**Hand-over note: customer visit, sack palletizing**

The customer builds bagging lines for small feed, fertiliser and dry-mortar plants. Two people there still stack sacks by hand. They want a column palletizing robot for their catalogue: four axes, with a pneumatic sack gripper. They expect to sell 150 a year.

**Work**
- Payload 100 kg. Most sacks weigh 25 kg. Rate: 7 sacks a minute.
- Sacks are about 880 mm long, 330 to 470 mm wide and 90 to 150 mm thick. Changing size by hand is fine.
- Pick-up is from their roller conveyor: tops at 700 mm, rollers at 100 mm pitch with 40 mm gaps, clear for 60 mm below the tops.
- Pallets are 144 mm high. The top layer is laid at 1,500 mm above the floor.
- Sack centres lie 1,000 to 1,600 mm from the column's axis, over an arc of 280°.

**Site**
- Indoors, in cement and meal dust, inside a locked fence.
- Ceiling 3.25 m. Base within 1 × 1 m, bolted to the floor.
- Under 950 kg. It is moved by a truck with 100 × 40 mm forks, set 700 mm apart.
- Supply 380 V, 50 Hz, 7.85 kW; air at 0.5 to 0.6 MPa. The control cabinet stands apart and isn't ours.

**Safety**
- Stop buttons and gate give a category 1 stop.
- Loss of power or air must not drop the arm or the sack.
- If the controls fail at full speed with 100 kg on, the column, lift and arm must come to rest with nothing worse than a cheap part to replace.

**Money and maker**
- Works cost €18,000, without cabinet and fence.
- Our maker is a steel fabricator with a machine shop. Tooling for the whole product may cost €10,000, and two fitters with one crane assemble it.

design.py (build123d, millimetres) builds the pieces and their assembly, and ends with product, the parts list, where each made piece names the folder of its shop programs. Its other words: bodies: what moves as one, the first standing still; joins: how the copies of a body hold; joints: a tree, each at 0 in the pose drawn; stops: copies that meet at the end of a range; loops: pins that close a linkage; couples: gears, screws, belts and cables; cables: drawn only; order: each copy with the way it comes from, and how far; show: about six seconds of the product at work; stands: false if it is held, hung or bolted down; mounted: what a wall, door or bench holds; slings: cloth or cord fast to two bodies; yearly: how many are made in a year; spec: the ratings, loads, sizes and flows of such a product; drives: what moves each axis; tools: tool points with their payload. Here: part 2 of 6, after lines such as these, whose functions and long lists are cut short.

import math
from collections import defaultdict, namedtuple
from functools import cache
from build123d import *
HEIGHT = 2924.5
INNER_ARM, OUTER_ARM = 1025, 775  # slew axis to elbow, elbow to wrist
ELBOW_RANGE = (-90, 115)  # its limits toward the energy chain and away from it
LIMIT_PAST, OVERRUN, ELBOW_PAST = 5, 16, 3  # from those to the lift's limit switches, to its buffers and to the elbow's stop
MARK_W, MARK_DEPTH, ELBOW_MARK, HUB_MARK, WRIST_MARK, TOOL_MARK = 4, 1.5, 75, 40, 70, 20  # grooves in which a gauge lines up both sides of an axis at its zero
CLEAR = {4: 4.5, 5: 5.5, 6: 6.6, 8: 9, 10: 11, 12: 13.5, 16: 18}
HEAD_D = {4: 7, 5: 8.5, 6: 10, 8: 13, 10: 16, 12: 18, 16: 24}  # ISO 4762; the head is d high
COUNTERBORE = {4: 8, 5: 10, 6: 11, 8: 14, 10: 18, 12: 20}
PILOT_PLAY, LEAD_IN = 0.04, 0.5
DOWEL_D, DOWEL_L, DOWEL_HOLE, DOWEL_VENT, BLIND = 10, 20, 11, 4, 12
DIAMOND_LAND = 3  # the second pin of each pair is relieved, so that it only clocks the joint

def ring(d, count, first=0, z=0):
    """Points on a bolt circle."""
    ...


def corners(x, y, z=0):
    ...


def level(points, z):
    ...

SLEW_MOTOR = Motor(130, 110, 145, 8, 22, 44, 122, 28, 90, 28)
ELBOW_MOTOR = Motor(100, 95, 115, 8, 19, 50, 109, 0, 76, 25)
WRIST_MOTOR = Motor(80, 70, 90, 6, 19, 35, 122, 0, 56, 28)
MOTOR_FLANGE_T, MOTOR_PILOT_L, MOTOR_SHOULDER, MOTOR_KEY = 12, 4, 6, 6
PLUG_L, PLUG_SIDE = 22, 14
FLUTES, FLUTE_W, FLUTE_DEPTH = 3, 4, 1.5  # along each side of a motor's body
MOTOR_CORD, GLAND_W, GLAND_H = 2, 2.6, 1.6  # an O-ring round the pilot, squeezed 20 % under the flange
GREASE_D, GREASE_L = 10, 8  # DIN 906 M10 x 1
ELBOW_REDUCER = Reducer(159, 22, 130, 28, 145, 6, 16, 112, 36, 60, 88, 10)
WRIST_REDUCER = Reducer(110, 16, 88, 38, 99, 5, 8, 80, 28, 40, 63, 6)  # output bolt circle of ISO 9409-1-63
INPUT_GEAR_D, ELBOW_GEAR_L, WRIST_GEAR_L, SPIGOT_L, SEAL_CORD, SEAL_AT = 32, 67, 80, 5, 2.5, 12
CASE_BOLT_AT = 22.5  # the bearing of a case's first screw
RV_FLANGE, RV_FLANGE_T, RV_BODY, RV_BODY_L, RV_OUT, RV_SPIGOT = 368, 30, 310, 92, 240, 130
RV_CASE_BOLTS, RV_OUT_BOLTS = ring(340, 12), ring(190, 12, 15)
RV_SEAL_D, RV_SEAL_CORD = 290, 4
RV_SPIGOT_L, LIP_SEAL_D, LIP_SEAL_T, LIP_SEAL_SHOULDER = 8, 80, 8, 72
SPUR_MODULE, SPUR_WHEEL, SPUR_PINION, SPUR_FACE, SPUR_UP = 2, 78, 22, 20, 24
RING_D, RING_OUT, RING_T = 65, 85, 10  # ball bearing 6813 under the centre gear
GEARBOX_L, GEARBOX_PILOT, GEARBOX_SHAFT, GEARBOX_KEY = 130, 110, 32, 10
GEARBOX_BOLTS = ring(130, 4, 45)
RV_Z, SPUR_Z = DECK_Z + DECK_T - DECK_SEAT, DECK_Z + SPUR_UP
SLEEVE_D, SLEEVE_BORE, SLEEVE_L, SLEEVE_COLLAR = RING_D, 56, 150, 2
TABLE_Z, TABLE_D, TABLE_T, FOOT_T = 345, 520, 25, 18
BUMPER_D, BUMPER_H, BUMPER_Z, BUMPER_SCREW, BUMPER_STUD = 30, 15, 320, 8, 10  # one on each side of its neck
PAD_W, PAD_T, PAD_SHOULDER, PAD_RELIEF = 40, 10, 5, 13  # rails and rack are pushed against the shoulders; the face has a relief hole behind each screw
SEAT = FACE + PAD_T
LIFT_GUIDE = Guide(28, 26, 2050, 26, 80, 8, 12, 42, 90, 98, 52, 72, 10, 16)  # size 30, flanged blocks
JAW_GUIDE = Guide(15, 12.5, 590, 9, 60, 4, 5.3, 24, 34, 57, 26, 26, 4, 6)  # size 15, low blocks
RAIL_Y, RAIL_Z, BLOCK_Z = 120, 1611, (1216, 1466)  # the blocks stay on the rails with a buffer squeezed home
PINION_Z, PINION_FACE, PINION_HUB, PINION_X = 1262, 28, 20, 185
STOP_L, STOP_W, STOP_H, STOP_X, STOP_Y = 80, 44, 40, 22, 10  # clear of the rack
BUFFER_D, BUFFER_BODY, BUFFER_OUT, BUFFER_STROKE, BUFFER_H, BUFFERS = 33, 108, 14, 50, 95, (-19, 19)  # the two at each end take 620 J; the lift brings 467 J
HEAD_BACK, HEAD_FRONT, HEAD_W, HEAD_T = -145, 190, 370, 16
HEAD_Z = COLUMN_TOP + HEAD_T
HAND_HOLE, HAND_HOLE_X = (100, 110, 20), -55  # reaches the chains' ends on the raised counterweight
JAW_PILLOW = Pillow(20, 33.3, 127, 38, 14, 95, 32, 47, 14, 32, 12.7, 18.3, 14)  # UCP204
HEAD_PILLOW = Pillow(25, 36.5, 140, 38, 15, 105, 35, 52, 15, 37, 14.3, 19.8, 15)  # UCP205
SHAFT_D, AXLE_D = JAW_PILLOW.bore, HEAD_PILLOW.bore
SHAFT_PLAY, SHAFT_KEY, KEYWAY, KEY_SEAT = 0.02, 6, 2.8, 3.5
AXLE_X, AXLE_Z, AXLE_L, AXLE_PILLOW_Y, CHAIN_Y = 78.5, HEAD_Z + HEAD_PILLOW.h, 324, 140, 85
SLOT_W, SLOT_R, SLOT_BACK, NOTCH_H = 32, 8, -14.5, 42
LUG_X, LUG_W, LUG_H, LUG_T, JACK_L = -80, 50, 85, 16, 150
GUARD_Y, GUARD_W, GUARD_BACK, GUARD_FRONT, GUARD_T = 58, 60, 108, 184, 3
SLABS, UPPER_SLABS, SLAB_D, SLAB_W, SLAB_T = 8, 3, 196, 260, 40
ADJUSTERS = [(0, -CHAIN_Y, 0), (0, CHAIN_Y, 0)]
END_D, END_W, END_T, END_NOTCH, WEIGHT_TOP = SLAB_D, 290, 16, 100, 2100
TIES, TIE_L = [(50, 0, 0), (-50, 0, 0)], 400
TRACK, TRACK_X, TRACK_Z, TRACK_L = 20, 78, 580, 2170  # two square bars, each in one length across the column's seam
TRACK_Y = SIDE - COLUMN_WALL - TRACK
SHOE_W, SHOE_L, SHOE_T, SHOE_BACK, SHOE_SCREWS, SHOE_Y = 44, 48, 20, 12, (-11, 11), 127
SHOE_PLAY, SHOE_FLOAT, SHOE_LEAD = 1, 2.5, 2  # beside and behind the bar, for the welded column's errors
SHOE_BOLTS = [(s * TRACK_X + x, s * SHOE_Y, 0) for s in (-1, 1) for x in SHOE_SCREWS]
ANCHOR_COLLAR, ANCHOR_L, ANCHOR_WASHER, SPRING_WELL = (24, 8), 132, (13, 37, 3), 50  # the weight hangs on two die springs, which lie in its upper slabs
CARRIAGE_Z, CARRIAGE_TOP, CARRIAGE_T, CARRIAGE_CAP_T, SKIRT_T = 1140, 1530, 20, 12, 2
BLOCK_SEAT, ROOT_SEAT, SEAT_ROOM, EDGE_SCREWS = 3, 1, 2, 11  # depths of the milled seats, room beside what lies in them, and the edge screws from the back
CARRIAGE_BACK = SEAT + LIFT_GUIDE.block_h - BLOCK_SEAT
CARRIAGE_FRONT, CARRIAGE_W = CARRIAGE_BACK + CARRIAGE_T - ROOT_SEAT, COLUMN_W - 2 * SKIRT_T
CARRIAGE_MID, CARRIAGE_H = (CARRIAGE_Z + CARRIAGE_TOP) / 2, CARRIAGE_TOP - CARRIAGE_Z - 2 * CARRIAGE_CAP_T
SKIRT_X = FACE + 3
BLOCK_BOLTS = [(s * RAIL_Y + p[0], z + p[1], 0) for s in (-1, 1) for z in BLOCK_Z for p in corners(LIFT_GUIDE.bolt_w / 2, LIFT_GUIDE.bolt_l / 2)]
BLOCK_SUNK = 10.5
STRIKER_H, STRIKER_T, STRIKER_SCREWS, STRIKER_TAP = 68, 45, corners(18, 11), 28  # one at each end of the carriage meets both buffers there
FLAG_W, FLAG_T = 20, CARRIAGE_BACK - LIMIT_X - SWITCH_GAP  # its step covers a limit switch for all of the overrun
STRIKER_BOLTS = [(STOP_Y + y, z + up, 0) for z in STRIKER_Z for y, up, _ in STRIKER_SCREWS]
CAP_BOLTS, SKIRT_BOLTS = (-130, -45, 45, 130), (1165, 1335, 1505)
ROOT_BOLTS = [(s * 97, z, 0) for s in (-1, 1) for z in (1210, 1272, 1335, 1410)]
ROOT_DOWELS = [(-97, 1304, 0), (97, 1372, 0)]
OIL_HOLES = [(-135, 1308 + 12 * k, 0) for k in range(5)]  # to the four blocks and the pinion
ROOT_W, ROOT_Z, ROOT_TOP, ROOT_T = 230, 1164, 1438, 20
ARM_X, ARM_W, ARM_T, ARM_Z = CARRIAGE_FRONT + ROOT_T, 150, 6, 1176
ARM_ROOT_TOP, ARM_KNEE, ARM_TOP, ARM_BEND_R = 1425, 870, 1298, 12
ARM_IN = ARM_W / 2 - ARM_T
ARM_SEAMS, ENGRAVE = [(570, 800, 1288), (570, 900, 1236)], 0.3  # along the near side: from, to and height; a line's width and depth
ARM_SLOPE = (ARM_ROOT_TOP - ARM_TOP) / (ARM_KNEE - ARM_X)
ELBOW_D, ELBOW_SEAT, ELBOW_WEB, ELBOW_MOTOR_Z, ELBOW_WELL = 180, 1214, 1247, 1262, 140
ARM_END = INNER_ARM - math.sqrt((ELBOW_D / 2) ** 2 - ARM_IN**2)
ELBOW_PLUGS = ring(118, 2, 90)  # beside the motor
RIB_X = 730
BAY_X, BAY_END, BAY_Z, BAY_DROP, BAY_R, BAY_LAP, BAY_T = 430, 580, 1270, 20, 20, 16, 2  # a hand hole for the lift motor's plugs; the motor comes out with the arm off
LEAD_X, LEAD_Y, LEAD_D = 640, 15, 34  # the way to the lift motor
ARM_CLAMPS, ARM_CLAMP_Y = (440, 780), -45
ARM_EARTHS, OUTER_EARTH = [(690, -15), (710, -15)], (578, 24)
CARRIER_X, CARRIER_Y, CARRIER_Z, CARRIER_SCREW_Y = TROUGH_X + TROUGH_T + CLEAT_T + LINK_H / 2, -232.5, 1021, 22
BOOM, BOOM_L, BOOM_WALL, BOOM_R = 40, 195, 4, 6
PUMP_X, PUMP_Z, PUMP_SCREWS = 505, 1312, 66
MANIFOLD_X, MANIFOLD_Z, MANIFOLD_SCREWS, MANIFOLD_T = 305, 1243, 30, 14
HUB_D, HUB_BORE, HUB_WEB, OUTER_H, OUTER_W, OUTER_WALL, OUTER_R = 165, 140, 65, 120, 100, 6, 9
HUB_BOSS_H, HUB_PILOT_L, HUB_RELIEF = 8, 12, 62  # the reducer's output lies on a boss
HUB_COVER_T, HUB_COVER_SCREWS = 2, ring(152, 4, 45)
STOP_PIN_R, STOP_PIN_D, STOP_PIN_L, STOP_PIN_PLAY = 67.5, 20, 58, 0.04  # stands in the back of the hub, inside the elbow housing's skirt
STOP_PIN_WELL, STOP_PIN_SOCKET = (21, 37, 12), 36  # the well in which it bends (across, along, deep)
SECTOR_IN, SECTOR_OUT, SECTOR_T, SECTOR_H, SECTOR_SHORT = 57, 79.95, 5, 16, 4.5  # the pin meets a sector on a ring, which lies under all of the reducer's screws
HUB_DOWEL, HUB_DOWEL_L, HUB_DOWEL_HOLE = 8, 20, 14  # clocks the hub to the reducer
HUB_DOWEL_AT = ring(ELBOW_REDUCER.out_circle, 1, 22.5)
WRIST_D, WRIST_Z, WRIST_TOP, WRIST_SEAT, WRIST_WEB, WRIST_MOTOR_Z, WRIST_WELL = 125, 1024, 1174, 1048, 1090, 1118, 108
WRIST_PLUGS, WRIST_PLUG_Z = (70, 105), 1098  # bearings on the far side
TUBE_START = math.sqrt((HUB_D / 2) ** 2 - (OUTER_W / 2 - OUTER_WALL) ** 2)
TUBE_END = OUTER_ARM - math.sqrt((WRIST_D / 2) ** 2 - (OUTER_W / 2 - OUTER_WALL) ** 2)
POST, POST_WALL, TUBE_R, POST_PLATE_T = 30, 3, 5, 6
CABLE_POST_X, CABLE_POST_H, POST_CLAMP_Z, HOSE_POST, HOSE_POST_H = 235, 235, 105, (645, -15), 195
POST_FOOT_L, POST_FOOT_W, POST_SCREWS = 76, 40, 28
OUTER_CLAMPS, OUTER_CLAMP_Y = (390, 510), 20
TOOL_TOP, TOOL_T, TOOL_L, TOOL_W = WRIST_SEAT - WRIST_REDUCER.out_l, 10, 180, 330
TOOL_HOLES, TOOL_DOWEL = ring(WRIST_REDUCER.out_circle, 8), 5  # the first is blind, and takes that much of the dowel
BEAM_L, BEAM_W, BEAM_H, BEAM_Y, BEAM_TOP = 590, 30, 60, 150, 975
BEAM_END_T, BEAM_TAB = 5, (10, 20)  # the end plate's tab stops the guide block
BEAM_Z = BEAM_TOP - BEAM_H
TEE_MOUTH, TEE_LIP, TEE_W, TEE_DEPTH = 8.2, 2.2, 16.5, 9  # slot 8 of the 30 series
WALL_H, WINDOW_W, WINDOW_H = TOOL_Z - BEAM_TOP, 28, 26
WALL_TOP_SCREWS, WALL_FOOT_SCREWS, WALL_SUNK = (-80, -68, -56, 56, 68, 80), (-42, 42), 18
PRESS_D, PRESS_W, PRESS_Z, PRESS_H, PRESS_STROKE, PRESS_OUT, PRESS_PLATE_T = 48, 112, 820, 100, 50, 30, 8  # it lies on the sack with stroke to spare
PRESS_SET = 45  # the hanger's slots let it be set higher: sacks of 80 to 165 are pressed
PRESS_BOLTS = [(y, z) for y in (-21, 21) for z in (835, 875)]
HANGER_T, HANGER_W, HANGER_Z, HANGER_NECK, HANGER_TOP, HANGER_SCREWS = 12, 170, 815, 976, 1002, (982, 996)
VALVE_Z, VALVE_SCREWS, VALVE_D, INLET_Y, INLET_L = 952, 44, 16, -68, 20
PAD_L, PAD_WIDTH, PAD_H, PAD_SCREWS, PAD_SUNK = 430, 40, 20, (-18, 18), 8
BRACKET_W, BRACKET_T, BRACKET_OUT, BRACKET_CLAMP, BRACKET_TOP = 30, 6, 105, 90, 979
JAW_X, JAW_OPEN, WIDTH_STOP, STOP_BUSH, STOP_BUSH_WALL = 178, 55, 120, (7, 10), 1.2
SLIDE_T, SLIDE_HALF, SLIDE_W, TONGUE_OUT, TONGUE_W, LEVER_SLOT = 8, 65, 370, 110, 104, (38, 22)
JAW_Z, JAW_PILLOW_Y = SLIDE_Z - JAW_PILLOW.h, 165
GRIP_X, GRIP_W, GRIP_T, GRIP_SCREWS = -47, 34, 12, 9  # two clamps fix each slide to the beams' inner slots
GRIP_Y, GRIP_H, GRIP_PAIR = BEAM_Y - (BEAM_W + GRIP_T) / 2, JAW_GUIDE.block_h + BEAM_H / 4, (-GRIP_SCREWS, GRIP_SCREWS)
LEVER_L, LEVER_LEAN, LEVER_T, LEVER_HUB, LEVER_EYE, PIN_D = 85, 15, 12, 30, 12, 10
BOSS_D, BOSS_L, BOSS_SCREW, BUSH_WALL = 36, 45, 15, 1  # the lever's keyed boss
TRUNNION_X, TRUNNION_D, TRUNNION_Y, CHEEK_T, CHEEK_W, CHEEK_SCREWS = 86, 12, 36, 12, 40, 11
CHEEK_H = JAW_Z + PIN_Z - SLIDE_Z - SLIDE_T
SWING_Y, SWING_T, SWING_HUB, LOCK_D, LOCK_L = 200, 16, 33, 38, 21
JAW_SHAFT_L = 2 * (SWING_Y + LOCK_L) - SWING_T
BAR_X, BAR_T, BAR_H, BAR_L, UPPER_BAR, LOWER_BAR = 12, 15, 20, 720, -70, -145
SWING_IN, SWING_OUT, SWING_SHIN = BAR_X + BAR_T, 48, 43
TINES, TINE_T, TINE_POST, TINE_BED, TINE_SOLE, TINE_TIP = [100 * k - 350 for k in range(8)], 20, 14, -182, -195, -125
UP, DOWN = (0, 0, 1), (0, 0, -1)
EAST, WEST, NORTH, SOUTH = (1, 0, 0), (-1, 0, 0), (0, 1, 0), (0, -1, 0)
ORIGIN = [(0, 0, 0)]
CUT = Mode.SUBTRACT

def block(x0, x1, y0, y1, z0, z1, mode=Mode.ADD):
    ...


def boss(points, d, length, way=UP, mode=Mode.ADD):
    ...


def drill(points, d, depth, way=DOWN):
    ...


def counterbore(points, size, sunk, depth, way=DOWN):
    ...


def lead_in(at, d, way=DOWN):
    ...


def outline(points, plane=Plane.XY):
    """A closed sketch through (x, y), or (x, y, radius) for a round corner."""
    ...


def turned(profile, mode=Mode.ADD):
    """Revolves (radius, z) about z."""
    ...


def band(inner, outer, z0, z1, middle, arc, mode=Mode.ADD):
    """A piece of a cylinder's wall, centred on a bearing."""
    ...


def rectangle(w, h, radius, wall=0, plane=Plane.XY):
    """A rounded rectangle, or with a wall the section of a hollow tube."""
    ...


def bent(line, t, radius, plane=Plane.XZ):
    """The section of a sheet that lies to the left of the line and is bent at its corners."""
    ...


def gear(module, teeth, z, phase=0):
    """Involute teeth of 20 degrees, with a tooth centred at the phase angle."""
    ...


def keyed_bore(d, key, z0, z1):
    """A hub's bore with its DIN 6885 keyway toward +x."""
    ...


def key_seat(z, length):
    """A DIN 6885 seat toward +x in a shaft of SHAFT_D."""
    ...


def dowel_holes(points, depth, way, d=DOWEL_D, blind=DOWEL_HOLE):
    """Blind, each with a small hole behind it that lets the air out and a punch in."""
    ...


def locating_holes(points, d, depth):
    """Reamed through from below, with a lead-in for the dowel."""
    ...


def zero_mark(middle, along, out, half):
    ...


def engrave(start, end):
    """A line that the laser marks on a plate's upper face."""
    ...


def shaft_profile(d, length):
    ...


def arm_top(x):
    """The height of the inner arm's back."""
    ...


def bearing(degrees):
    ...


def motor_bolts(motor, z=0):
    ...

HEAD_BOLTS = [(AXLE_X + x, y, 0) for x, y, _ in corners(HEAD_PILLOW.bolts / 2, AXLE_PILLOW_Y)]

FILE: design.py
@cache
def make_head_plate():
    """Its slots for the chains are open to the front."""
    with BuildPart() as part:
        extrude(rectangle(HEAD_FRONT - HEAD_BACK, HEAD_W, 10, plane=Plane(((HEAD_FRONT + HEAD_BACK) / 2, 0, 0))), HEAD_T)
        for y in (-CHAIN_Y, CHAIN_Y):
            extrude(rectangle(2 * (HEAD_FRONT - SLOT_BACK), SLOT_W, SLOT_R, plane=Plane((HEAD_FRONT, y, 0))), HEAD_T, mode=CUT)
        extrude(rectangle(*HAND_HOLE, plane=Plane((HAND_HOLE_X, 0, 0))), HEAD_T, mode=CUT)
        drill(HEAD_BOLTS, 10, HEAD_T, UP)
    return part.part


@cache
def make_jack_lug():
    """Its screw trims the axle square to the chains."""
    half = LUG_W / 2
    with BuildPart() as part:
        extrude(outline([(-half, 0), (half, 0), (half, LUG_H, 4), (-half, LUG_H, 4)]), LUG_T)
        drill([(0, HEAD_PILLOW.h, 0)], 16, LUG_T, UP)
    return part.part


GUARD_LINE = [(0, 0), (GUARD_FRONT - GUARD_BACK, 0), (GUARD_FRONT - GUARD_BACK, GUARD_W / 2)]
GUARD_H = HEIGHT - HEAD_Z
GUARD_WINDOW, GUARD_WINDOW_X, GUARD_SLIT = (30, 60, 10), 30, (20, 56, 4)  # in each side, and across the seam in front


@cache
def make_sprocket_guard():
    """Two of them, one upside down, make a U round the sprocket."""
    with BuildPart() as part:
        extrude(bent(GUARD_LINE, GUARD_T, GUARD_T, Plane.XY), GUARD_H)
        extrude(rectangle(*GUARD_WINDOW, plane=Plane((GUARD_WINDOW_X, 0, GUARD_H / 2), EAST, NORTH)), GUARD_T, mode=CUT)
        extrude(rectangle(*GUARD_SLIT, plane=Plane((*GUARD_LINE[-1], GUARD_H / 2), NORTH, WEST)), GUARD_T, mode=CUT)
    return part.part


@cache
def make_sprocket_axle():
    """The sprockets only idle, so set screws hold them and no key seat notches it: 75 MPa of bending as the lift speeds up, 155 as the weight falls back after a crash."""
    with BuildPart() as part:
        turned(shaft_profile(AXLE_D - SHAFT_PLAY, AXLE_L))
    return part.part


BUFFER_HOLES = [(x, STOP_H / 2, STOP_X) for x in BUFFERS]


@cache
def make_lift_stop():
    """Holds two buffers; welded to the column's face, which is z = 0, and to the bellows' shelf."""
    with BuildPart() as part:
        block(-STOP_L / 2, STOP_L / 2, -STOP_H / 2, STOP_H / 2, 0, STOP_W)
        drill(BUFFER_HOLES, BUFFER_D, STOP_H, SOUTH)
    return part.part


# ================================================================ counterweight
@cache
def make_weight_slab():
    with BuildPart() as part:
        extrude(rectangle(SLAB_D, SLAB_W, 10), SLAB_T)
        drill(TIES, CLEAR[16], SLAB_T, UP)
    return part.part


@cache
def make_upper_weight_slab():
    """Three of them make the wells for the anchors' springs."""
    with BuildPart() as part:
        add(make_weight_slab())
        drill(ADJUSTERS, SPRING_WELL, SLAB_T, UP)
    return part.part


@cache
def make_weight_end():
    """Notched to pass the cable duct."""
    with BuildPart() as part:
        extrude(rectangle(END_D, END_W, 10), END_T)
        for s in (-1, 1):
            extrude(rectangle(END_NOTCH, 2 * (END_W - SLAB_W), 10, plane=Plane((0, s * (END_W - SLAB_W / 2), 0))), END_T, mode=CUT)
        drill(TIES, CLEAR[16], END_T, UP)
        drill(SHOE_BOLTS, 8, END_T, UP)
        drill(ADJUSTERS, CLEAR[12], END_T, UP)
    return part.part


SHOE_SLOT, SHOE_FLOOR, SHOE_R = TRACK / 2 + SHOE_PLAY, TRACK_Y - SHOE_FLOAT - SHOE_Y, 3


@cache
def make_weight_shoe():
    """A fork round its bar; y = 0 is the line of its screws."""
    tip = SHOE_L - SHOE_BACK
    half = [(SHOE_W / 2, -SHOE_BACK, 3), (SHOE_W / 2, tip, 3), (SHOE_SLOT, tip), (SHOE_SLOT, SHOE_FLOOR, SHOE_R)]
    with BuildPart() as part:
        extrude(outline(half + [(-p[0], *p[1:]) for p in half[::-1]]), SHOE_T)
        slot = [edge for edge in part.edges().filter_by(Plane.XY) if abs(edge.center().X) < SHOE_SLOT + 0.1 and edge.center().Y > 0]
        chamfer(slot, SHOE_LEAD)
        drill([(x, 0, 0) for x in SHOE_SCREWS], CLEAR[10], SHOE_T, UP)  # wide, so that it can be set to the bar
    return part.part


# ================================================================ carriage
def on_carriage(points, z):
    """From (y, height) to the carriage plate's own coordinates."""
    return [(p[0], p[1] - CARRIAGE_MID, z) for p in points]


BLOCK_IN, BLOCK_OUT = RAIL_Y - LIFT_GUIDE.block_w / 2, RAIL_Y + LIFT_GUIDE.block_w / 2
BLOCK_SEATS = [(-BLOCK_OUT, SEAT_ROOM - BLOCK_IN), (BLOCK_IN - SEAT_ROOM, BLOCK_OUT + SEAT_ROOM)]  # the blocks beside the rack lie against their seat's outer edge
ROOT_SEAT_W = ROOT_W + 2 * SEAT_ROOM


@cache
def make_carriage_plate():
    t, w, h, seat = CARRIAGE_T, CARRIAGE_W / 2, CARRIAGE_H / 2, CARRIAGE_T - ROOT_SEAT
    centre, floor = on_carriage([(0, PINION_Z)], seat), seat - BLOCK_SUNK
    with BuildPart() as part:
        block(-w, w, -h, h, 0, t)
        for x0, x1 in BLOCK_SEATS:
            block(x0, x1, -h, h, 0, BLOCK_SEAT, CUT)
        block(-ROOT_SEAT_W / 2, ROOT_SEAT_W / 2, -h, h, seat, t, CUT)
        drill(centre, GEARBOX_PILOT, t)
        lead_in(centre[0], GEARBOX_PILOT)
        counterbore(on_carriage([(x, PINION_Z + y) for x, y, _ in GEARBOX_BOLTS], 0), 8, BLOCK_SEAT, t, UP)
        counterbore(on_carriage(BLOCK_BOLTS + STRIKER_BOLTS, t), 10, t - floor, t)
        drill(on_carriage(ROOT_BOLTS, t), 12, t)
        dowel_holes(on_carriage(ROOT_DOWELS, seat), t, DOWN)
        drill(on_carriage(OIL_HOLES, t), CLEAR[6], t)
        for s in (-1, 1):
            drill([(x, s * h, EDGE_SCREWS) for x in CAP_BOLTS], 8, 21, (0, -s, 0))
            drill([(s * w, z - CARRIAGE_MID, EDGE_SCREWS) for z in SKIRT_BOLTS], 5, 13, (-s, 0, 0))
    return part.part


@cache
def make_striker():
    """z = 0 lies on the carriage's back, and +x is the side of its step."""
    with BuildPart() as part:
        block(-STOP_L / 2, STOP_L / 2, -STRIKER_H / 2, STRIKER_H / 2, 0, STRIKER_T)
        block(STOP_L / 2, STOP_L / 2 + FLAG_W, -STRIKER_H / 2, STRIKER_H / 2, 0, FLAG_T)
        drill(STRIKER_SCREWS, 10, STRIKER_TAP, UP)
    return part.part


CAP_SUNK, CAP_ADJUSTERS = 8.2, [(2 * AXLE_X - CARRIAGE_BACK, y, 0) for _, y, _ in ADJUSTERS]


@cache
def make_carriage_cap():
    """Seats a bellows; the upper one takes the chains. Notched for the rails, and in the middle for rack and striker."""
    back, tongue, front, w = SKIRT_X - CARRIAGE_BACK, SEAT + PAD_SHOULDER + 2 - CARRIAGE_BACK, CARRIAGE_T, CARRIAGE_W / 2
    half = [(front, w), (back, w), (back, 143), (0, 143, 4), (0, 102, 4), (tongue, 102), (tongue, 73), (1, 73, 2)]
    with BuildPart() as part:
        extrude(outline(half + [(p[0], -p[1], *p[2:]) for p in half[::-1]]), CARRIAGE_CAP_T)
        counterbore([(EDGE_SCREWS, y, CARRIAGE_CAP_T) for y in CAP_BOLTS], 8, CAP_SUNK, CARRIAGE_CAP_T)
        drill(CAP_ADJUSTERS, 12, CARRIAGE_CAP_T, UP)
    return part.part


@cache
def make_carriage_skirt():
    half = (CARRIAGE_TOP - CARRIAGE_Z) / 2
    with BuildPart() as part:
        block(SKIRT_X - CARRIAGE_BACK, CARRIAGE_T, -half, half, 0, SKIRT_T)
        drill([(EDGE_SCREWS, z - CARRIAGE_MID, 0) for z in SKIRT_BOLTS], CLEAR[5], SKIRT_T, UP)
    return part.part


# ================================================================ inner arm
@cache
def make_arm_root():
    """Its window passes over the lift motor."""
    low, high = ARM_Z + ARM_T - PINION_Z, ARM_ROOT_TOP - 25 - PINION_Z
    with BuildPart() as part:
        extrude(rectangle(ROOT_W, ROOT_TOP - ROOT_Z, 8, plane=Plane((0, (ROOT_TOP + ROOT_Z) / 2 - PINION_Z, 0))), ROOT_T)
        extrude(rectangle(2 * ARM_IN, high - low, 10, plane=Plane((0, (high + low) / 2, 0))), ROOT_T, mode=CUT)
        drill([(y, z - PINION_Z, 0) for y, z, _ in ROOT_BOLTS], CLEAR[12], ROOT_T, UP)
        locating_holes([(y, z - PINION_Z, 0) for y, z, _ in ROOT_DOWELS], DOWEL_D, ROOT_T)
    return part.part


SIDE_OUTLINE = [(x - ARM_X, z - ARM_Z) for x, z in ((ARM_X, ARM_Z), (ARM_END, ARM_Z), (ARM_END, ARM_TOP), (ARM_KNEE, ARM_TOP), (ARM_X, ARM_ROOT_TOP))]
PUMP_BOLTS = [(PUMP_X + s * PUMP_SCREWS, PUMP_Z) for s in (-1, 1)]
MANIFOLD_BOLTS = [(MANIFOLD_X + s * MANIFOLD_SCREWS, MANIFOLD_Z) for s in (-1, 1)]
SIDE_SEAMS = [[Vector(x - ARM_X, z - ARM_Z, ARM_T) for x in ends] for *ends, z in ARM_SEAMS]


@cache
def make_arm_near_side():
    with BuildPart() as part:
        extrude(outline(SIDE_OUTLINE), ARM_T)
        drill([(x - ARM_X, z - ARM_Z, 0) for x, z in PUMP_BOLTS], 6, ARM_T, UP)
        drill([(x - ARM_X, z - ARM_Z, 0) for x, z in MANIFOLD_BOLTS], 5, ARM_T, UP)
        for seam in SIDE_SEAMS:
            engrave(*seam)
    return part.part


def bay(lap):
    """The hand hole in the side plate's coordinates, grown all round."""
    x0, x1, low = BAY_X - lap, BAY_END + lap, BAY_Z - lap
    return outline([(x - ARM_X, z - ARM_Z, BAY_R) for x, z in ((x0, low), (x1, low), (x1, arm_top(x1) - BAY_DROP + lap), (x0, arm_top(x0) - BAY_DROP + lap))])


BAY_ROW = (BAY_X + 5, (BAY_X + BAY_END) / 2, BAY_END - 5)
BAY_SCREWS = [(x - ARM_X, z - ARM_Z, 0) for x in BAY_ROW for z in (BAY_Z - BAY_LAP / 2, arm_top(x) - BAY_DROP + BAY_LAP / 2 - 1)]


@cache
def make_arm_far_side():
    with BuildPart() as part:
        extrude(outline(SIDE_OUTLINE), ARM_T)
        extrude(bay(0), ARM_T, mode=CUT)
        drill(BAY_SCREWS, 6, ARM_T, UP)
    return part.part


@cache
def make_motor_cover():
    """Only keeps dust out: the side below the hand hole carries the arm's torsion."""
    with BuildPart() as part:
        extrude(bay(BAY_LAP), BAY_T)
        drill(BAY_SCREWS, CLEAR[6], BAY_T, UP)
    return part.part


@cache
def make_arm_floor():
    with BuildPart() as part:
        block(0, ARM_END - ARM_X, -ARM_IN, ARM_IN, 0, ARM_T)
        drill([(INNER_ARM - ARM_X, 0, 0)], ELBOW_D, ARM_T, UP)
    return part.part


BACK_NORMAL = Vector(ARM_SLOPE, 0, 1).normalized()
BACK_START = ARM_X + ARM_T * BACK_NORMAL.X  # its lower edge touches the root
BACK_LINE = [(x - ARM_KNEE, arm_top(x) - ARM_TOP) for x in (ARM_END, ARM_KNEE, BACK_START)]


def on_back(x, y):
    return Vector(x, y, arm_top(x))


@cache
def make_arm_back():
    """Its origin is the knee of its upper face."""
    knee = on_back(ARM_KNEE, 0)
    with BuildPart() as part:
        extrude(bent(BACK_LINE, ARM_T, ARM_BEND_R), ARM_IN, both=True)
        drill([(INNER_ARM - ARM_KNEE, 0, 0)], ELBOW_D, ARM_T)
        drill([on_back(x, ARM_CLAMP_Y) - knee for x in ARM_CLAMPS] + [on_back(*p) - knee for p in ARM_EARTHS], 6, ARM_T, -BACK_NORMAL)
        drill([on_back(LEAD_X, LEAD_Y) - knee], LEAD_D, ARM_T, -BACK_NORMAL)
    return part.part


@cache
def make_arm_rib():
    height = round(arm_top(RIB_X + ARM_T) - ARM_T / BACK_NORMAL.Z - ARM_Z - ARM_T - 0.5)
    with BuildPart() as part:
        extrude(rectangle(2 * ARM_IN, height, 10, plane=Plane((0, height / 2, 0))), ARM_T)
        drill([(0, height / 2, 0)], 70, ARM_T, UP)
    return part.part


@cache
def make_chain_boom():
    with BuildPart() as part:
        extrude(rectangle(BOOM, BOOM, BOOM_R, BOOM_WALL), BOOM_L)
        drill([(-BOOM / 2, 0, -CARRIER_Y - ARM_W / 2 + s * CARRIER_SCREW_Y) for s in (-1, 1)], 4, BOOM_WALL, EAST)
        drill([(-BOOM / 2, 0, -CARRIER_Y - ARM_W / 2)], 6, BOOM_WALL, EAST)
    return part.part


def stepped_bore(steps):
    """(radius, z) of a bore that narrows from its mouth; each step is (diameter, z of its mouth, z of its floor, lead-in)."""
    points = []
    for d, mouth, floor, lead in steps:
        points += [(d / 2 + lead, mouth)] * bool(lead) + [(d / 2, mouth + math.copysign(lead, floor - mouth)), (d / 2, floor)]
    return points


def housing_profile(d, height, below, above):
    """A drum with one stepped bore from below and one from above, which meet."""
    r = d / 2
    return [(r - 1, 0), (r, 1), (r, height - 1), (r - 1, height)] + stepped_bore(above)[:-1] + stepped_bore(below)[::-1][above[-1][0] == below[-1][0]:]


def drive_bores(reducer, motor, well, z0, seat, web, flange, top):
    """The bores for a reducer from below and a motor from above."""
    seat, web, flange, top = (z - z0 for z in (seat, web, flange, top))
    deep, gland = seat + reducer.body_l + 0.5, flange - GLAND_H
    below = [(reducer.flange + 1, 0, seat, LEAD_IN), (reducer.body, seat, deep, 1), (reducer.body - 1, deep, web, 0), (motor.pilot, web, gland, LEAD_IN)]
    return below, [(well, top, flange, LEAD_IN), (motor.pilot + 2 * GLAND_W, flange, gland, 0), (motor.pilot, gland, web, LEAD_IN)]


ELBOW_BORES = drive_bores(ELBOW_REDUCER, ELBOW_MOTOR, ELBOW_WELL, ARM_Z, ELBOW_SEAT, ELBOW_WEB, ELBOW_MOTOR_Z, ARM_TOP)
WRIST_BORES = drive_bores(WRIST_REDUCER, WRIST_MOTOR, WRIST_WELL, WRIST_Z, WRIST_SEAT, WRIST_WEB, WRIST_MOTOR_Z, WRIST_TOP)


def case_bolts(reducer, z=0):
    return ring(reducer.circle, reducer.screws, CASE_BOLT_AT, z)


def output_bolts(reducer, z=0):
    return ring(reducer.out_circle, 8, 0, z)


@cache
def make_elbow_housing():
    with BuildPart() as part:
        turned(housing_profile(ELBOW_D, ARM_TOP - ARM_Z, *ELBOW_BORES))
        drill(case_bolts(ELBOW_REDUCER, ELBOW_SEAT - ARM_Z), ELBOW_REDUCER.screw, 18, UP)
        drill(motor_bolts(ELBOW_MOTOR, ELBOW_MOTOR_Z - ARM_Z), ELBOW_MOTOR.screw, BLIND)
        drill(level(ELBOW_PLUGS, ELBOW_MOTOR_Z - ARM_Z), GREASE_D, ELBOW_MOTOR_Z - ELBOW_WEB)
        zero_mark((0, -ELBOW_D / 2, 0), UP, SOUTH, ELBOW_MARK)
    return part.part


NEST_FIRST, NEST_LAST = ELBOW_PAST - ELBOW_RANGE[0] - 180, 180 - ELBOW_RANGE[1] - ELBOW_PAST  # the pin's bearings as it meets the sector, seen from below; over 5 of metal parts it from the screws
NESTS = [bearing(a) * STOP_PIN_R for a in (NEST_FIRST, NEST_LAST)]
SECTOR_AT, SECTOR_ARC = (NEST_FIRST + NEST_LAST) / 2, NEST_LAST - NEST_FIRST - 2 * SECTOR_SHORT
SECTOR_BOLTS = [p for p in case_bolts(ELBOW_REDUCER) if abs(math.degrees(math.atan2(p[1], p[0])) - SECTOR_AT) < SECTOR_ARC / 2]


@cache
def make_elbow_stop():
    """z = 0 lies on the reducer's flange, and the housing's skirt centres it. Each end of its sector is hollowed to the pin."""
    top = SECTOR_T + SECTOR_H
    with BuildPart() as part:
        turned([(SECTOR_IN, 0), (SECTOR_OUT - LEAD_IN, 0), (SECTOR_OUT, LEAD_IN), (SECTOR_OUT, top), (SECTOR_IN, top)])
        band(SECTOR_IN - 1, SECTOR_OUT + 1, SECTOR_T, top, SECTOR_AT + 180, 360 - SECTOR_ARC, CUT)
        drill([p + (0, 0, top) for p in NESTS], STOP_PIN_D, SECTOR_H)
        drill(case_bolts(ELBOW_REDUCER), CLEAR[ELBOW_REDUCER.screw], top, UP)
        drill(level(SECTOR_BOLTS, top), COUNTERBORE[ELBOW_REDUCER.screw], SECTOR_H)
    return part.part

# ================================================================ outer arm
HUB_H = OUTER_H + HUB_BOSS_H
HUB_OUTSIDE = [(HUB_D / 2 - 1, 0), (HUB_D / 2, 1), (HUB_D / 2, OUTER_H - 1), (HUB_D / 2 - 1, OUTER_H), (ELBOW_REDUCER.out / 2, OUTER_H), (ELBOW_REDUCER.out / 2, HUB_H)]
HUB_BORES = [(HUB_BORE, 0, HUB_H - HUB_WEB, LEAD_IN), (HUB_RELIEF, HUB_H - HUB_WEB, HUB_H - HUB_PILOT_L, LEAD_IN)]
STOP_PIN_SEAT = (-STOP_PIN_R, 0, OUTER_H - STOP_PIN_WELL[2])


@cache
def make_elbow_hub():
    across, along, deep = STOP_PIN_WELL
    with BuildPart() as part:
        turned(HUB_OUTSIDE + stepped_bore([(ELBOW_REDUCER.spigot, HUB_H, HUB_H - HUB_PILOT_L, LEAD_IN)]) + stepped_bore(HUB_BORES)[::-1])
        drill(output_bolts(ELBOW_REDUCER, HUB_H), CLEAR[ELBOW_REDUCER.out_screw], HUB_WEB)
        extrude(rectangle(across, along, STOP_PIN_D / 2, plane=Plane(STOP_PIN_SEAT)), deep, mode=CUT)
        drill([STOP_PIN_SEAT], STOP_PIN_D, STOP_PIN_SOCKET)
        drill(level(HUB_DOWEL_AT, HUB_H), HUB_DOWEL, HUB_DOWEL_HOLE)
        lead_in(level(HUB_DOWEL_AT, HUB_H)[0], HUB_DOWEL)
        drill(HUB_COVER_SCREWS, 5, 13, UP)
        zero_mark((0, -HUB_D / 2, OUTER_H), UP, SOUTH, HUB_MARK)
    return part.part


@cache
def make_elbow_stop_pin():
    """Bears the drive's peak torque. In a crash it bends 22 degrees at 26 to 36 kN, which takes the loaded arm's 217 J and spares hub, screws and reducer; it is then renewed."""
    with BuildPart() as part:
        turned(shaft_profile(STOP_PIN_D - STOP_PIN_PLAY, STOP_PIN_L))
    return part.part


@cache
def make_hub_cover():
    with BuildPart() as part:
        boss(ORIGIN, HUB_D - 2, HUB_COVER_T)
        drill(HUB_COVER_SCREWS, CLEAR[5], HUB_COVER_T, UP)
    return part.part


POST_BOLTS = [(HOSE_POST[0] + s * POST_SCREWS, HOSE_POST[1], 0) for s in (-1, 1)]


@cache
def make_outer_arm_tube():
    """Coped to the hub and the wrist housing; x = 0 is the elbow."""
    with BuildPart() as part:
        extrude(rectangle(OUTER_W, OUTER_H, OUTER_R, OUTER_WALL, Plane.YZ.offset(TUBE_START)), TUBE_END - TUBE_START)
        drill([(0, 0, OUTER_H / 2)], HUB_D, OUTER_H)
        drill([(OUTER_ARM, 0, OUTER_H / 2)], WRIST_D, OUTER_H)
        drill([(x, OUTER_CLAMP_Y, OUTER_H / 2) for x in OUTER_CLAMPS], 6, OUTER_WALL)
        drill(level(POST_BOLTS + [OUTER_EARTH], OUTER_H / 2), 6, OUTER_WALL)
    return part.part


@cache
def make_wrist_housing():
    with BuildPart() as part:
        turned(housing_profile(WRIST_D, WRIST_TOP - WRIST_Z, *WRIST_BORES))
        drill(case_bolts(WRIST_REDUCER, WRIST_SEAT - WRIST_Z), WRIST_REDUCER.screw, 14, UP)
        drill(motor_bolts(WRIST_MOTOR, WRIST_MOTOR_Z - WRIST_Z), WRIST_MOTOR.screw, BLIND)
        for angle in WRIST_PLUGS:
            drill([(0, 0, WRIST_PLUG_Z - WRIST_Z)], GREASE_D, WRIST_D, bearing(angle))
        zero_mark((WRIST_D / 2, 0, 0), UP, EAST, WRIST_MARK)
    return part.part


def post(height, clamps=()):
    with BuildPart() as part:
        extrude(rectangle(POST, POST, TUBE_R, POST_WALL), height)
        for z in clamps:
            drill([(POST / 2, 0, z)], 6, POST_WALL, WEST)
    return part.part


@cache
def make_cable_post():
    return post(CABLE_POST_H, [POST_CLAMP_Z])


@cache
def make_hose_post():
    return post(HOSE_POST_H)


@cache
def make_post_cap():
    with BuildPart() as part:
        extrude(rectangle(POST, POST, TUBE_R), POST_PLATE_T)
        drill(ORIGIN, 6, POST_PLATE_T, UP)
    return part.part


@cache
def make_post_foot():
    with BuildPart() as part:
        extrude(rectangle(POST_FOOT_L, POST_FOOT_W, 5), POST_PLATE_T)
        drill([(s * POST_SCREWS, 0, 0) for s in (-1, 1)], CLEAR[6], POST_PLATE_T, UP)
    return part.part


# ================================================================ gripper
@cache
def make_tool_plate():
    with BuildPart() as part:
        extrude(rectangle(TOOL_L, TOOL_W, 2), TOOL_T)
        drill(ORIGIN, WRIST_REDUCER.spigot, TOOL_T, UP)
        lead_in((0, 0, TOOL_T), WRIST_REDUCER.spigot)
        drill(level(TOOL_HOLES[:1], TOOL_T), 6, TOOL_DOWEL + 1)
        drill(TOOL_HOLES[1:] + [(x, s * BEAM_Y, 0) for s in (-1, 1) for x in WALL_TOP_SCREWS], CLEAR[6], TOOL_T, UP)
        zero_mark((0, -WRIST_D / 2, TOOL_T), NORTH, UP, TOOL_MARK)
    return part.part


HANGER_X, HANGER_SLOT = PRESS_D / 2 + HANGER_T / 2, 8.5


@cache
def make_frame_wall():
    """Both walls are alike, each with a window for the air tubes."""
    with BuildPart() as part:
        block(-TOOL_L / 2, TOOL_L / 2, -BEAM_W / 2, BEAM_W / 2, 0, WALL_H)
        block(-WINDOW_W / 2, WINDOW_W / 2, -BEAM_W / 2, BEAM_W / 2, WALL_H - WINDOW_H, WALL_H, CUT)
        drill([(x, 0, WALL_H) for x in WALL_TOP_SCREWS], 6, 20)
        counterbore([(x, 0, WALL_H) for x in WALL_FOOT_SCREWS], 6, WALL_SUNK, WALL_H)
        drill([(HANGER_X, -BEAM_W / 2, z - BEAM_TOP) for z in HANGER_SCREWS], CLEAR[5], BEAM_W, NORTH)
    return part.part


def tee(width, play):
    """Half a T-slot, as (across, depth)."""
    return [(TEE_MOUTH / 2 - play, 0), (TEE_MOUTH / 2 - play, TEE_LIP), (width / 2, TEE_LIP), (width / 2, 4.2), (4 - play, TEE_DEPTH - play)]


@cache
def beam_section():
    """30 x 60 profile with six slots, two core holes and a void."""
    half = tee(TEE_W, 0)
    slot = outline(half + [(-x, y) for x, y in half[::-1]])
    with BuildSketch() as sketch:
        RectangleRounded(BEAM_W, BEAM_H, 2)
        for s in (-1, 1):
            add(Pos(0, s * BEAM_H / 2) * Rot(0, 0, 90 + s * 90) * slot, mode=CUT)
            for y in (-BEAM_H / 4, BEAM_H / 4):
                add(Pos(s * BEAM_W / 2, y) * Rot(0, 0, s * 90) * slot, mode=CUT)
            with Locations((0, s * BEAM_H / 4)):
                Circle(3.4, mode=CUT)
        add(outline([(12.5, -4, 1), (12.5, 4, 1), (4, 9, 1), (-4, 9, 1), (-12.5, 4, 1), (-12.5, -4, 1), (-4, -9, 1), (4, -9, 1)]), mode=CUT)
    return sketch.sketch


BEAM_CORES = [(0, s * BEAM_H / 4, 0) for s in (-1, 1)]


@cache
def make_beam():
    with BuildPart() as part:
        extrude(beam_section(), BEAM_L / 2, both=True)
        for s in (-1, 1):
            drill(level(BEAM_CORES, s * BEAM_L / 2), 8, 20, (0, 0, -s))
    return part.part


@cache
def make_beam_end():
    w, h, tab, drop = BEAM_W / 2, BEAM_H / 2, BEAM_TAB[0] / 2, BEAM_H / 2 + BEAM_TAB[1]
    half = [(w, h, 2), (w, -h, 2), (tab, -h, 3), (tab, -drop, 2)]
    with BuildPart() as part:
        extrude(outline(half + [(-p[0], *p[1:]) for p in half[::-1]]), BEAM_END_T)
        drill(BEAM_CORES, CLEAR[8], BEAM_END_T, UP)
    return part.part


@cache
def make_press_hanger():
    """Spans the two walls, and carries the press cylinder and the valves; y = 0 is its lower edge."""
    wide, narrow, neck, top = BEAM_Y - BEAM_W / 2, HANGER_W / 2, HANGER_NECK - HANGER_Z, HANGER_TOP - HANGER_Z
    half = [(narrow, 0, 3), (narrow, neck, 10), (wide, neck), (wide, top), (40, top), (40, top - 14, 5)]
    with BuildPart() as part:
        extrude(outline(half + [(-p[0], *p[1:]) for p in half[::-1]]), HANGER_T)
        for (y, low), (_, high) in zip(PRESS_BOLTS[::2], PRESS_BOLTS[1::2]):
            with BuildSketch(Plane((y, (low + high + PRESS_SET) / 2 - HANGER_Z, 0), NORTH, UP)) as slot:
                SlotCenterToCenter(high + PRESS_SET - low, HANGER_SLOT)
            extrude(slot.sketch, HANGER_T, mode=CUT)
        drill([(INLET_Y, VALVE_Z - HANGER_Z, 0)], 18, HANGER_T, UP)  # passes the air inlet
        drill([(s * VALVE_SCREWS, VALVE_Z - HANGER_Z, 0) for s in (-1, 1)], 5, HANGER_T, UP)
        for s in (-1, 1):
            drill([(s * wide, z - HANGER_Z, HANGER_T / 2) for z in HANGER_SCREWS], 5, 14, (-s, 0, 0))
    return part.part


@cache
def make_press_pad():
    with BuildPart() as part:
        block(-PAD_WIDTH / 2, PAD_WIDTH / 2, -PAD_L / 2, PAD_L / 2, 0, PAD_H)
        drill([(0, y, 0) for y in PAD_SCREWS], CLEAR[6], PAD_H, UP)
        drill([(0, y, 0) for y in PAD_SCREWS], COUNTERBORE[8], PAD_SUNK, UP)  # wide enough for washers
    return part.part


BRACKET_LINE = [(BRACKET_OUT, 0), (0, 0), (0, -BEAM_H)]
BRACKET_SCREWS = (BEAM_Z + BEAM_H / 4, BEAM_TOP - BEAM_H / 4)


@cache
def make_hose_bracket():
    """x = 0 lies on the beam."""
    with BuildPart() as part:
        extrude(bent(BRACKET_LINE, BRACKET_T, BRACKET_T), BRACKET_W / 2, both=True)
        drill([(0, 0, z - BRACKET_TOP) for z in BRACKET_SCREWS], CLEAR[6], BRACKET_T, EAST)
        drill([(BRACKET_CLAMP, 0, 0)], 6, BRACKET_T)
    return part.part


@cache
def make_stop_bush():
    with BuildPart() as part:
        boss(ORIGIN, *STOP_BUSH)
        drill(ORIGIN, STOP_BUSH[0] - 2 * STOP_BUSH_WALL, STOP_BUSH[1], UP)
    return part.part


SLIDE_BLOCK_BOLTS = [(x, s * BEAM_Y + y, 0) for s in (-1, 1) for x, y, _ in corners(JAW_GUIDE.bolt_l / 2, JAW_GUIDE.bolt_w / 2)]
CHEEK_BOLTS = [(TRUNNION_X + x, y, 0) for x, y, _ in corners(CHEEK_SCREWS, TRUNNION_Y + CHEEK_T / 2)]
GRIP_BOLTS = [(GRIP_X + x, y, 0) for x, y, _ in corners(GRIP_SCREWS, GRIP_Y)]
SLIDE_SUNK = 5


@cache
def make_slide_plate():
    """Notched for the lever; its tongue carries the cylinder."""
    w, tongue, slot = SLIDE_W / 2, TONGUE_W / 2, LEVER_SLOT[1] / 2
    half = [(LEVER_SLOT[0], slot, 5), (-SLIDE_HALF, slot), (-SLIDE_HALF, w, 3), (SLIDE_HALF, w, 3), (SLIDE_HALF, tongue, 10), (TONGUE_OUT, tongue, 3)]
    with BuildPart() as part:
        extrude(outline(half + [(p[0], -p[1], *p[2:]) for p in half[::-1]]), SLIDE_T)
        counterbore(SLIDE_BLOCK_BOLTS, 4, SLIDE_SUNK, SLIDE_T, UP)
        drill(corners(JAW_PILLOW.bolts / 2, JAW_PILLOW_Y), CLEAR[10], SLIDE_T, UP)
        drill(CHEEK_BOLTS + GRIP_BOLTS, CLEAR[6], SLIDE_T, UP)
    return part.part


@cache
def make_width_clamp():
    half = GRIP_W / 2
    with BuildPart() as part:
        extrude(outline([(-half, 0), (half, 0), (half, GRIP_H + 11, 8), (-half, GRIP_H + 11, 8)]), GRIP_T)
        drill([(x, GRIP_H, 0) for x in GRIP_PAIR], CLEAR[6], GRIP_T, UP)
        drill([(x, 0, GRIP_T / 2) for x in GRIP_PAIR], 6, 17, NORTH)
    return part.part


@cache
def make_trunnion_cheek():
    half = CHEEK_W / 2
    with BuildPart() as part:
        extrude(outline([(-half, 0), (half, 0), (half, CHEEK_H + 15, 14), (-half, CHEEK_H + 15, 14)]), CHEEK_T)
        drill([(0, CHEEK_H, 0)], TRUNNION_D + 2 * BUSH_WALL, CHEEK_T, UP)
        drill([(s * CHEEK_SCREWS, 0, CHEEK_T / 2) for s in (-1, 1)], 6, 17, NORTH)
    return part.part


LEVER_KEY_L = BOSS_L


@cache
def make_jaw_shaft():
    with BuildPart() as part:
        turned(shaft_profile(SHAFT_D - SHAFT_PLAY, JAW_SHAFT_L))
        key_seat(0, LEVER_KEY_L)
    return part.part


@cache
def make_jaw_lever():
    with BuildPart() as part:
        with BuildSketch():
            with BuildLine():
                lean = math.asin((LEVER_HUB - LEVER_EYE) / LEVER_L)
                s, c = math.sin(lean), math.cos(lean)
                hub, eye = (LEVER_HUB * s, LEVER_HUB * c), (LEVER_L + LEVER_EYE * s, LEVER_EYE * c)
                ThreePointArc(hub, (-LEVER_HUB, 0), (hub[0], -hub[1]))
                Line((hub[0], -hub[1]), (eye[0], -eye[1]))
                ThreePointArc((eye[0], -eye[1]), (LEVER_L + LEVER_EYE, 0), eye)
                Line(eye, hub)
            make_face()
        extrude(amount=LEVER_T, dir=UP)
        drill(ORIGIN, BOSS_D + 0.1, LEVER_T, UP)
        drill([(LEVER_L, 0, 0)], PIN_D + 2 * BUSH_WALL, LEVER_T, UP)
    return part.part


@cache
def make_lever_boss():
    """Welded into the lever; long enough for the key to bear the cylinder's full push."""
    with BuildPart() as part:
        boss([(0, 0, -BOSS_L / 2)], BOSS_D, BOSS_L)
        keyed_bore(SHAFT_D, SHAFT_KEY, -BOSS_L / 2, BOSS_L / 2)
        drill([(0, 0, BOSS_SCREW)], 6, BOSS_D, WEST)
    return part.part


@cache
def make_swing_arm():
    """The shaft is its origin; +x points away from the sack."""
    shoulder, throat, foot = bearing(38) * SWING_HUB, bearing(-88) * SWING_HUB, LOWER_BAR - 15
    leg = [(0, 0), (shoulder.X, shoulder.Y), (SWING_OUT, shoulder.Y - (SWING_OUT - shoulder.X) / math.tan(math.radians(38)), 45), (SWING_OUT, -84, 6),
           (SWING_SHIN, -98, 6), (SWING_SHIN, foot, 2), (SWING_IN, foot, 2), (SWING_IN, throat.Y + 1, 24), (throat.X, throat.Y)]
    with BuildPart() as part:
        extrude(outline(leg), SWING_T)
        boss(ORIGIN, 2 * SWING_HUB, SWING_T)
        drill(ORIGIN, LOCK_D, SWING_T, UP)
        drill([(SWING_IN, y, SWING_T / 2) for y in (UPPER_BAR, LOWER_BAR)], CLEAR[6], SWING_OUT - SWING_IN, EAST)
    return part.part


def comb_bar(tine_d, from_above):
    with BuildPart() as part:
        block(0, BAR_T, -BAR_L / 2, BAR_L / 2, -BAR_H / 2, BAR_H / 2)
        drill([(0, s * SWING_Y, 0) for s in (-1, 1)], CLEAR[6], BAR_T, EAST)
        if from_above:
            drill([(BAR_T / 2, y, BAR_H / 2) for y in TINES], tine_d, BAR_H)
        else:
            drill([(0, y, 0) for y in TINES], tine_d, BAR_T, EAST)
    return part.part


@cache
def make_upper_bar():
    return comb_bar(6, False)


@cache
def make_lower_bar():
    return comb_bar(CLEAR[6], True)


@cache
def make_tine():
    """In the swing arm's coordinates: a post, a heel under the lower bar, and the finger that passes between the conveyor's rollers."""
    inner, top, heel, back = BAR_X - TINE_POST, UPPER_BAR + 13, LOWER_BAR - BAR_H / 2, SWING_IN + 3
    with BuildPart() as part:
        extrude(outline([(inner, top, 3), (BAR_X, top), (BAR_X, heel), (back, heel), (back, TINE_SOLE, 12), (TINE_TIP + 40, TINE_SOLE, 60),
                         (TINE_TIP, TINE_BED - 6, 2), (TINE_TIP, TINE_BED, 2), (inner, TINE_BED, 6)]), TINE_T)
        drill([(inner, UPPER_BAR, TINE_T / 2)], CLEAR[6], TINE_POST, EAST)
        drill([(BAR_X + BAR_T / 2, heel, TINE_T / 2)], 6, 20, SOUTH)
    return part.part


# ================================================================ bought drives
def plug_spots(motor):
    """The roots of the power and the encoder plug."""
    return Vector(motor.flange / 2, PLUG_SIDE, 20 - motor.body_l), Vector(motor.cap_d / 2 - 4, PLUG_SIDE, -motor.body_l - motor.brake_l - motor.cap_l / 2)


def motor_section(motor, z):
    """A square, ribbed along its sides and fluted at the corners to pass the screws."""
    with BuildSketch(Plane.XY.offset(z)) as sketch:
        add(outline([(x, y, motor.flange / 8) for x, y, _ in corners(motor.flange / 2, motor.flange / 2)]))
        with Locations(*motor_bolts(motor)):
            Circle(HEAD_D[motor.screw] / 2 + 3, mode=CUT)
        with Locations(*ring(motor.circle + motor.flange * 0.28, 4, 45)):
            Circle(motor.flange * 0.2, mode=CUT)
        with PolarLocations(motor.flange / 2, 3, 90, 270), GridLocations(0, motor.flange / 7, 1, FLUTES):  # but for the side with the plugs
            Rectangle(2 * FLUTE_DEPTH, FLUTE_W, mode=CUT)
    return sketch.sketch


def stator(motor):
    """The shaft points to +z from the flange face."""
    journal = motor.shaft + 6.1
    with BuildPart() as part:
        extrude(rectangle(motor.flange, motor.flange, motor.flange * 0.19), -MOTOR_FLANGE_T)
        extrude(motor_section(motor, -motor.body_l), motor.body_l - MOTOR_FLANGE_T)
        boss(ORIGIN, motor.pilot - PILOT_PLAY, MOTOR_PILOT_L)
        drill(motor_bolts(motor), CLEAR[motor.screw], MOTOR_FLANGE_T)
        drill([(0, 0, MOTOR_PILOT_L)], journal, motor.body_l + MOTOR_PILOT_L)
        drill([(0, 0, -22)], motor.flange * 0.55, motor.body_l - 40)
        boss([plug_spots(motor)[0]], 22, PLUG_L, EAST)
    return part.part


def rotor(motor):
    tail, r = -motor.body_l - motor.brake_l, motor.shaft / 2
    with BuildPart() as part:
        boss([(0, 0, tail - 8)], motor.shaft + 6, MOTOR_SHOULDER - tail + 8)
        turned([(0, 0), (r - 0.01, 0), (r - 0.01, motor.shaft_l - 1), (r - 1, motor.shaft_l), (0, motor.shaft_l)])
        block(0, r + 2.5, -MOTOR_KEY / 2 + 0.01, MOTOR_KEY / 2 - 0.01, MOTOR_SHOULDER + 4, motor.shaft_l - 3)
        boss([(0, 0, -22.1)], motor.flange * 0.55 - 1, motor.body_l - 40.2, DOWN)
        boss([(0, 0, tail - 8)], motor.cap_d - 18, 2, DOWN)  # code disc
        if motor.brake_l:
            boss([(0, 0, -motor.body_l - 8)], 86, 6, DOWN)  # brake disc
    return part.part


def encoder(motor):
    top = -motor.body_l - motor.brake_l
    with BuildPart() as part:
        extrude(rectangle(motor.cap_d, motor.cap_d, motor.cap_d * 0.22, plane=Plane.XY.offset(top)), -motor.cap_l)
        chamfer(part.faces().sort_by(Axis.Z)[0].edges(), 2)
        boss([plug_spots(motor)[1]], 15, PLUG_L, EAST)
        drill([(0, 0, top)], motor.cap_d - 14, motor.cap_l - 8)
    return part.part


def brake(motor):
    """Spring-applied; 24 V lifts it."""
    with BuildPart() as part:
        extrude(motor_section(motor, -motor.body_l), -motor.brake_l)
        drill([(0, 0, -motor.body_l)], 90, 14.3)
        drill([(0, 0, -motor.body_l)], motor.shaft + 8, motor.brake_l)
    return part.part


def reducer_case(unit):
    """z = 0 is the face of the flange that seats in the housing."""
    body, bore, groove = unit.body / 2 - PILOT_PLAY / 2, unit.out / 2, unit.body / 2 - SEAL_CORD * 0.8
    with BuildPart() as part:
        turned([(bore, -unit.flange_t), (unit.flange / 2, -unit.flange_t), (unit.flange / 2, 0), (body, 0), (body, SEAL_AT - 1.7), (groove, SEAL_AT - 1.7),
                (groove, SEAL_AT + 1.7), (body, SEAL_AT + 1.7), (body, unit.body_l - 1), (body - 1, unit.body_l), (bore, unit.body_l),
                (bore, -2), (bore + 3, -2), (bore + 3, -12), (bore, -12)])
        drill(case_bolts(unit), CLEAR[unit.screw], unit.flange_t)
    return part.part


def reducer_output(unit, dowels=()):
    r, spigot, low, top = unit.out / 2 - 0.05, unit.spigot / 2 - PILOT_PLAY / 2, -unit.out_l, unit.body_l - 2
    with BuildPart() as part:
        turned([(0, low - SPIGOT_L), (spigot - LEAD_IN, low - SPIGOT_L), (spigot, low - SPIGOT_L + LEAD_IN), (spigot, low), (r, low),
                (r, -11.95), (r + 3, -11.95), (r + 3, -2.05), (r, -2.05), (r, top), (0, top)])
        drill([(0, 0, top)], INPUT_GEAR_D + 1, top - low - 10)
        drill(output_bolts(unit, low), unit.out_screw, 2 * unit.out_screw + 2, UP)
        for p in level(dowels, low):
            drill([p], HUB_DOWEL, HUB_DOWEL_L / 2 + 1, UP)
    return part.part


SET_SCREW_AT = 9


def input_gear(motor, length):
    """Stands on the motor shaft's shoulder; its teeth aren't drawn."""
    with BuildPart() as part:
        turned([(0, 0), (INPUT_GEAR_D / 2, 0), (INPUT_GEAR_D / 2, length - 14), (11, length - 14), (11, length - 1), (10, length), (0, length)])
        keyed_bore(motor.shaft, MOTOR_KEY, 0, motor.shaft_l - MOTOR_SHOULDER + 1)
        drill([(0, 0, SET_SCREW_AT)], 6, INPUT_GEAR_D, WEST)
    return part.part


@cache
def make_slew_reducer_case():
    flange, bore, seal = RV_FLANGE / 2 - PILOT_PLAY, RV_OUT / 2, RV_SEAL_D / 2
    with BuildPart() as part:
        turned([(130, 0), (seal - 3.4, 0), (seal - 3.4, 3.2), (seal + 2, 3.2), (seal + 2, 0), (flange - LEAD_IN, 0), (flange, LEAD_IN), (flange, RV_FLANGE_T),
                (RV_BODY / 2, RV_FLANGE_T), (RV_BODY / 2, RV_BODY_L), (bore, RV_BODY_L), (bore, 76), (bore + 15, 76), (bore + 15, 44), (bore, 44), (bore, 30), (130, 30)])
        drill(RV_CASE_BOLTS, CLEAR[12], RV_FLANGE_T, UP)
    return part.part


@cache
def make_slew_reducer_output():
    r, top, spigot, bore = RV_OUT / 2 - 0.05, TABLE_Z - RV_Z, RV_SPIGOT / 2 - PILOT_PLAY / 2, SLEEVE_D / 2 + 1
    with BuildPart() as part:
        turned([(50, 32), (r, 32), (r, 44.05), (r + 15, 44.05), (r + 15, 75.95), (r, 75.95), (r, top), (spigot, top), (spigot, top + RV_SPIGOT_L - LEAD_IN),
                (spigot - LEAD_IN, top + RV_SPIGOT_L), (bore, top + RV_SPIGOT_L), (bore, 72), (50, 72)])
        drill(level(RV_OUT_BOLTS, top), 12, 26)
    return part.part


@cache
def make_slew_centre_gear():
    """Its small gear, inside the reducer, is drawn plain."""
    low = SPUR_Z - RV_Z
    with BuildPart() as part:
        extrude(gear(SPUR_MODULE, SPUR_WHEEL, low), SPUR_FACE)
        boss([(0, 0, SLEEVE_COLLAR)], 99.9, 71.9 - SLEEVE_COLLAR)
        drill(ORIGIN, RING_OUT - 0.02, SLEEVE_COLLAR + RING_T, UP)  # M7
        drill(ORIGIN, RING_OUT - 7, 72, UP)
    return part.part


def race(bore, outside):
    with BuildPart() as part:
        boss(ORIGIN, outside, RING_T)
        drill(ORIGIN, bore, RING_T, UP)
    return part.part


@cache
def make_inner_race():
    return race(RING_D, (RING_D + RING_OUT) / 2 - 0.1)


@cache
def make_outer_race():
    return race((RING_D + RING_OUT) / 2, RING_OUT)


@cache
def make_lip_seal():
    """DIN 3760, with the lip toward the grease below; drawn a little into the sleeve and the bore."""
    lip, out = SLEEVE_D / 2 - 0.3, LIP_SEAL_D / 2 + 0.1
    with BuildPart() as part:
        turned([(out, 0), (out, LIP_SEAL_T), (lip + 1, LIP_SEAL_T), (lip + 1.5, 5), (lip, 2), (lip + 1.5, 0.5), (lip + 3.5, 0.5), (lip + 3.5, 6), (out - 2, 6), (out - 2, 0)])
    return part.part


@cache
def make_sleeve_bush():
    """Rounds a mouth of the cable sleeve; its flange lies on z = 0."""
    r = SLEEVE_BORE / 2 + 0.04
    with BuildPart() as part:
        turned([(r, 0), (r + 3, 0), (r + 3, 4, 1.5), (r - 2, 4, 3), (r - 2, -12), (r - 0.5, -12), (r, -10)])
    return part.part


@cache
def make_slew_bumper():
    with BuildPart() as part:
        turned([(0, -BUMPER_STUD), (BUMPER_SCREW / 2, -BUMPER_STUD), (BUMPER_SCREW / 2, 0), (BUMPER_D / 2, 0), (BUMPER_D / 2, BUMPER_H, 3), (0, BUMPER_H)])
    return part.part


@cache
def make_diamond_pin():
    """Its shank is p6, and is pressed in; its upper half bears only on two lands, toward +y and -y."""
    r, land = DOWEL_D / 2, DIAMOND_LAND / 2
    with BuildPart() as part:
        add(dowel(DOWEL_D, DOWEL_L))
        boss([(0, 0, 1)], DOWEL_D + 0.02, DOWEL_L / 2 - 1.5)
        for s in (-1, 1):
            relief = [(s * land, -r), (s * (r + 1), -r), (s * (r + 1), r), (s * land, r), (s * (r - 1), 0)]
            extrude(outline(relief, Plane.XY.offset(DOWEL_L / 2)), DOWEL_L / 2, mode=CUT)
    return part.part


@cache
def make_grease_plug():
    return set_screw(GREASE_D, GREASE_L)


@cache
def make_earth_lug():
    with BuildPart() as part:
        boss(ORIGIN, 12, 1)
        block(0, 12, -2.5, 2.5, 0, 1)
        boss([(9, 0, 3.2)], 6.4, 12, EAST)
        drill(ORIGIN, 6.4, 1, UP)
    return part.part


SPUR_HUB = 36


@cache
def make_slew_pinion():
    low = SPUR_UP - MOTOR_SHOULDER
    with BuildPart() as part:
        extrude(gear(SPUR_MODULE, SPUR_PINION, low), SPUR_FACE)
        boss(ORIGIN, SPUR_HUB, low)
        keyed_bore(SLEW_MOTOR.shaft, MOTOR_KEY, 0, low + SPUR_FACE)
        drill([(0, 0, SET_SCREW_AT)], 6, SPUR_HUB, WEST)
    return part.part
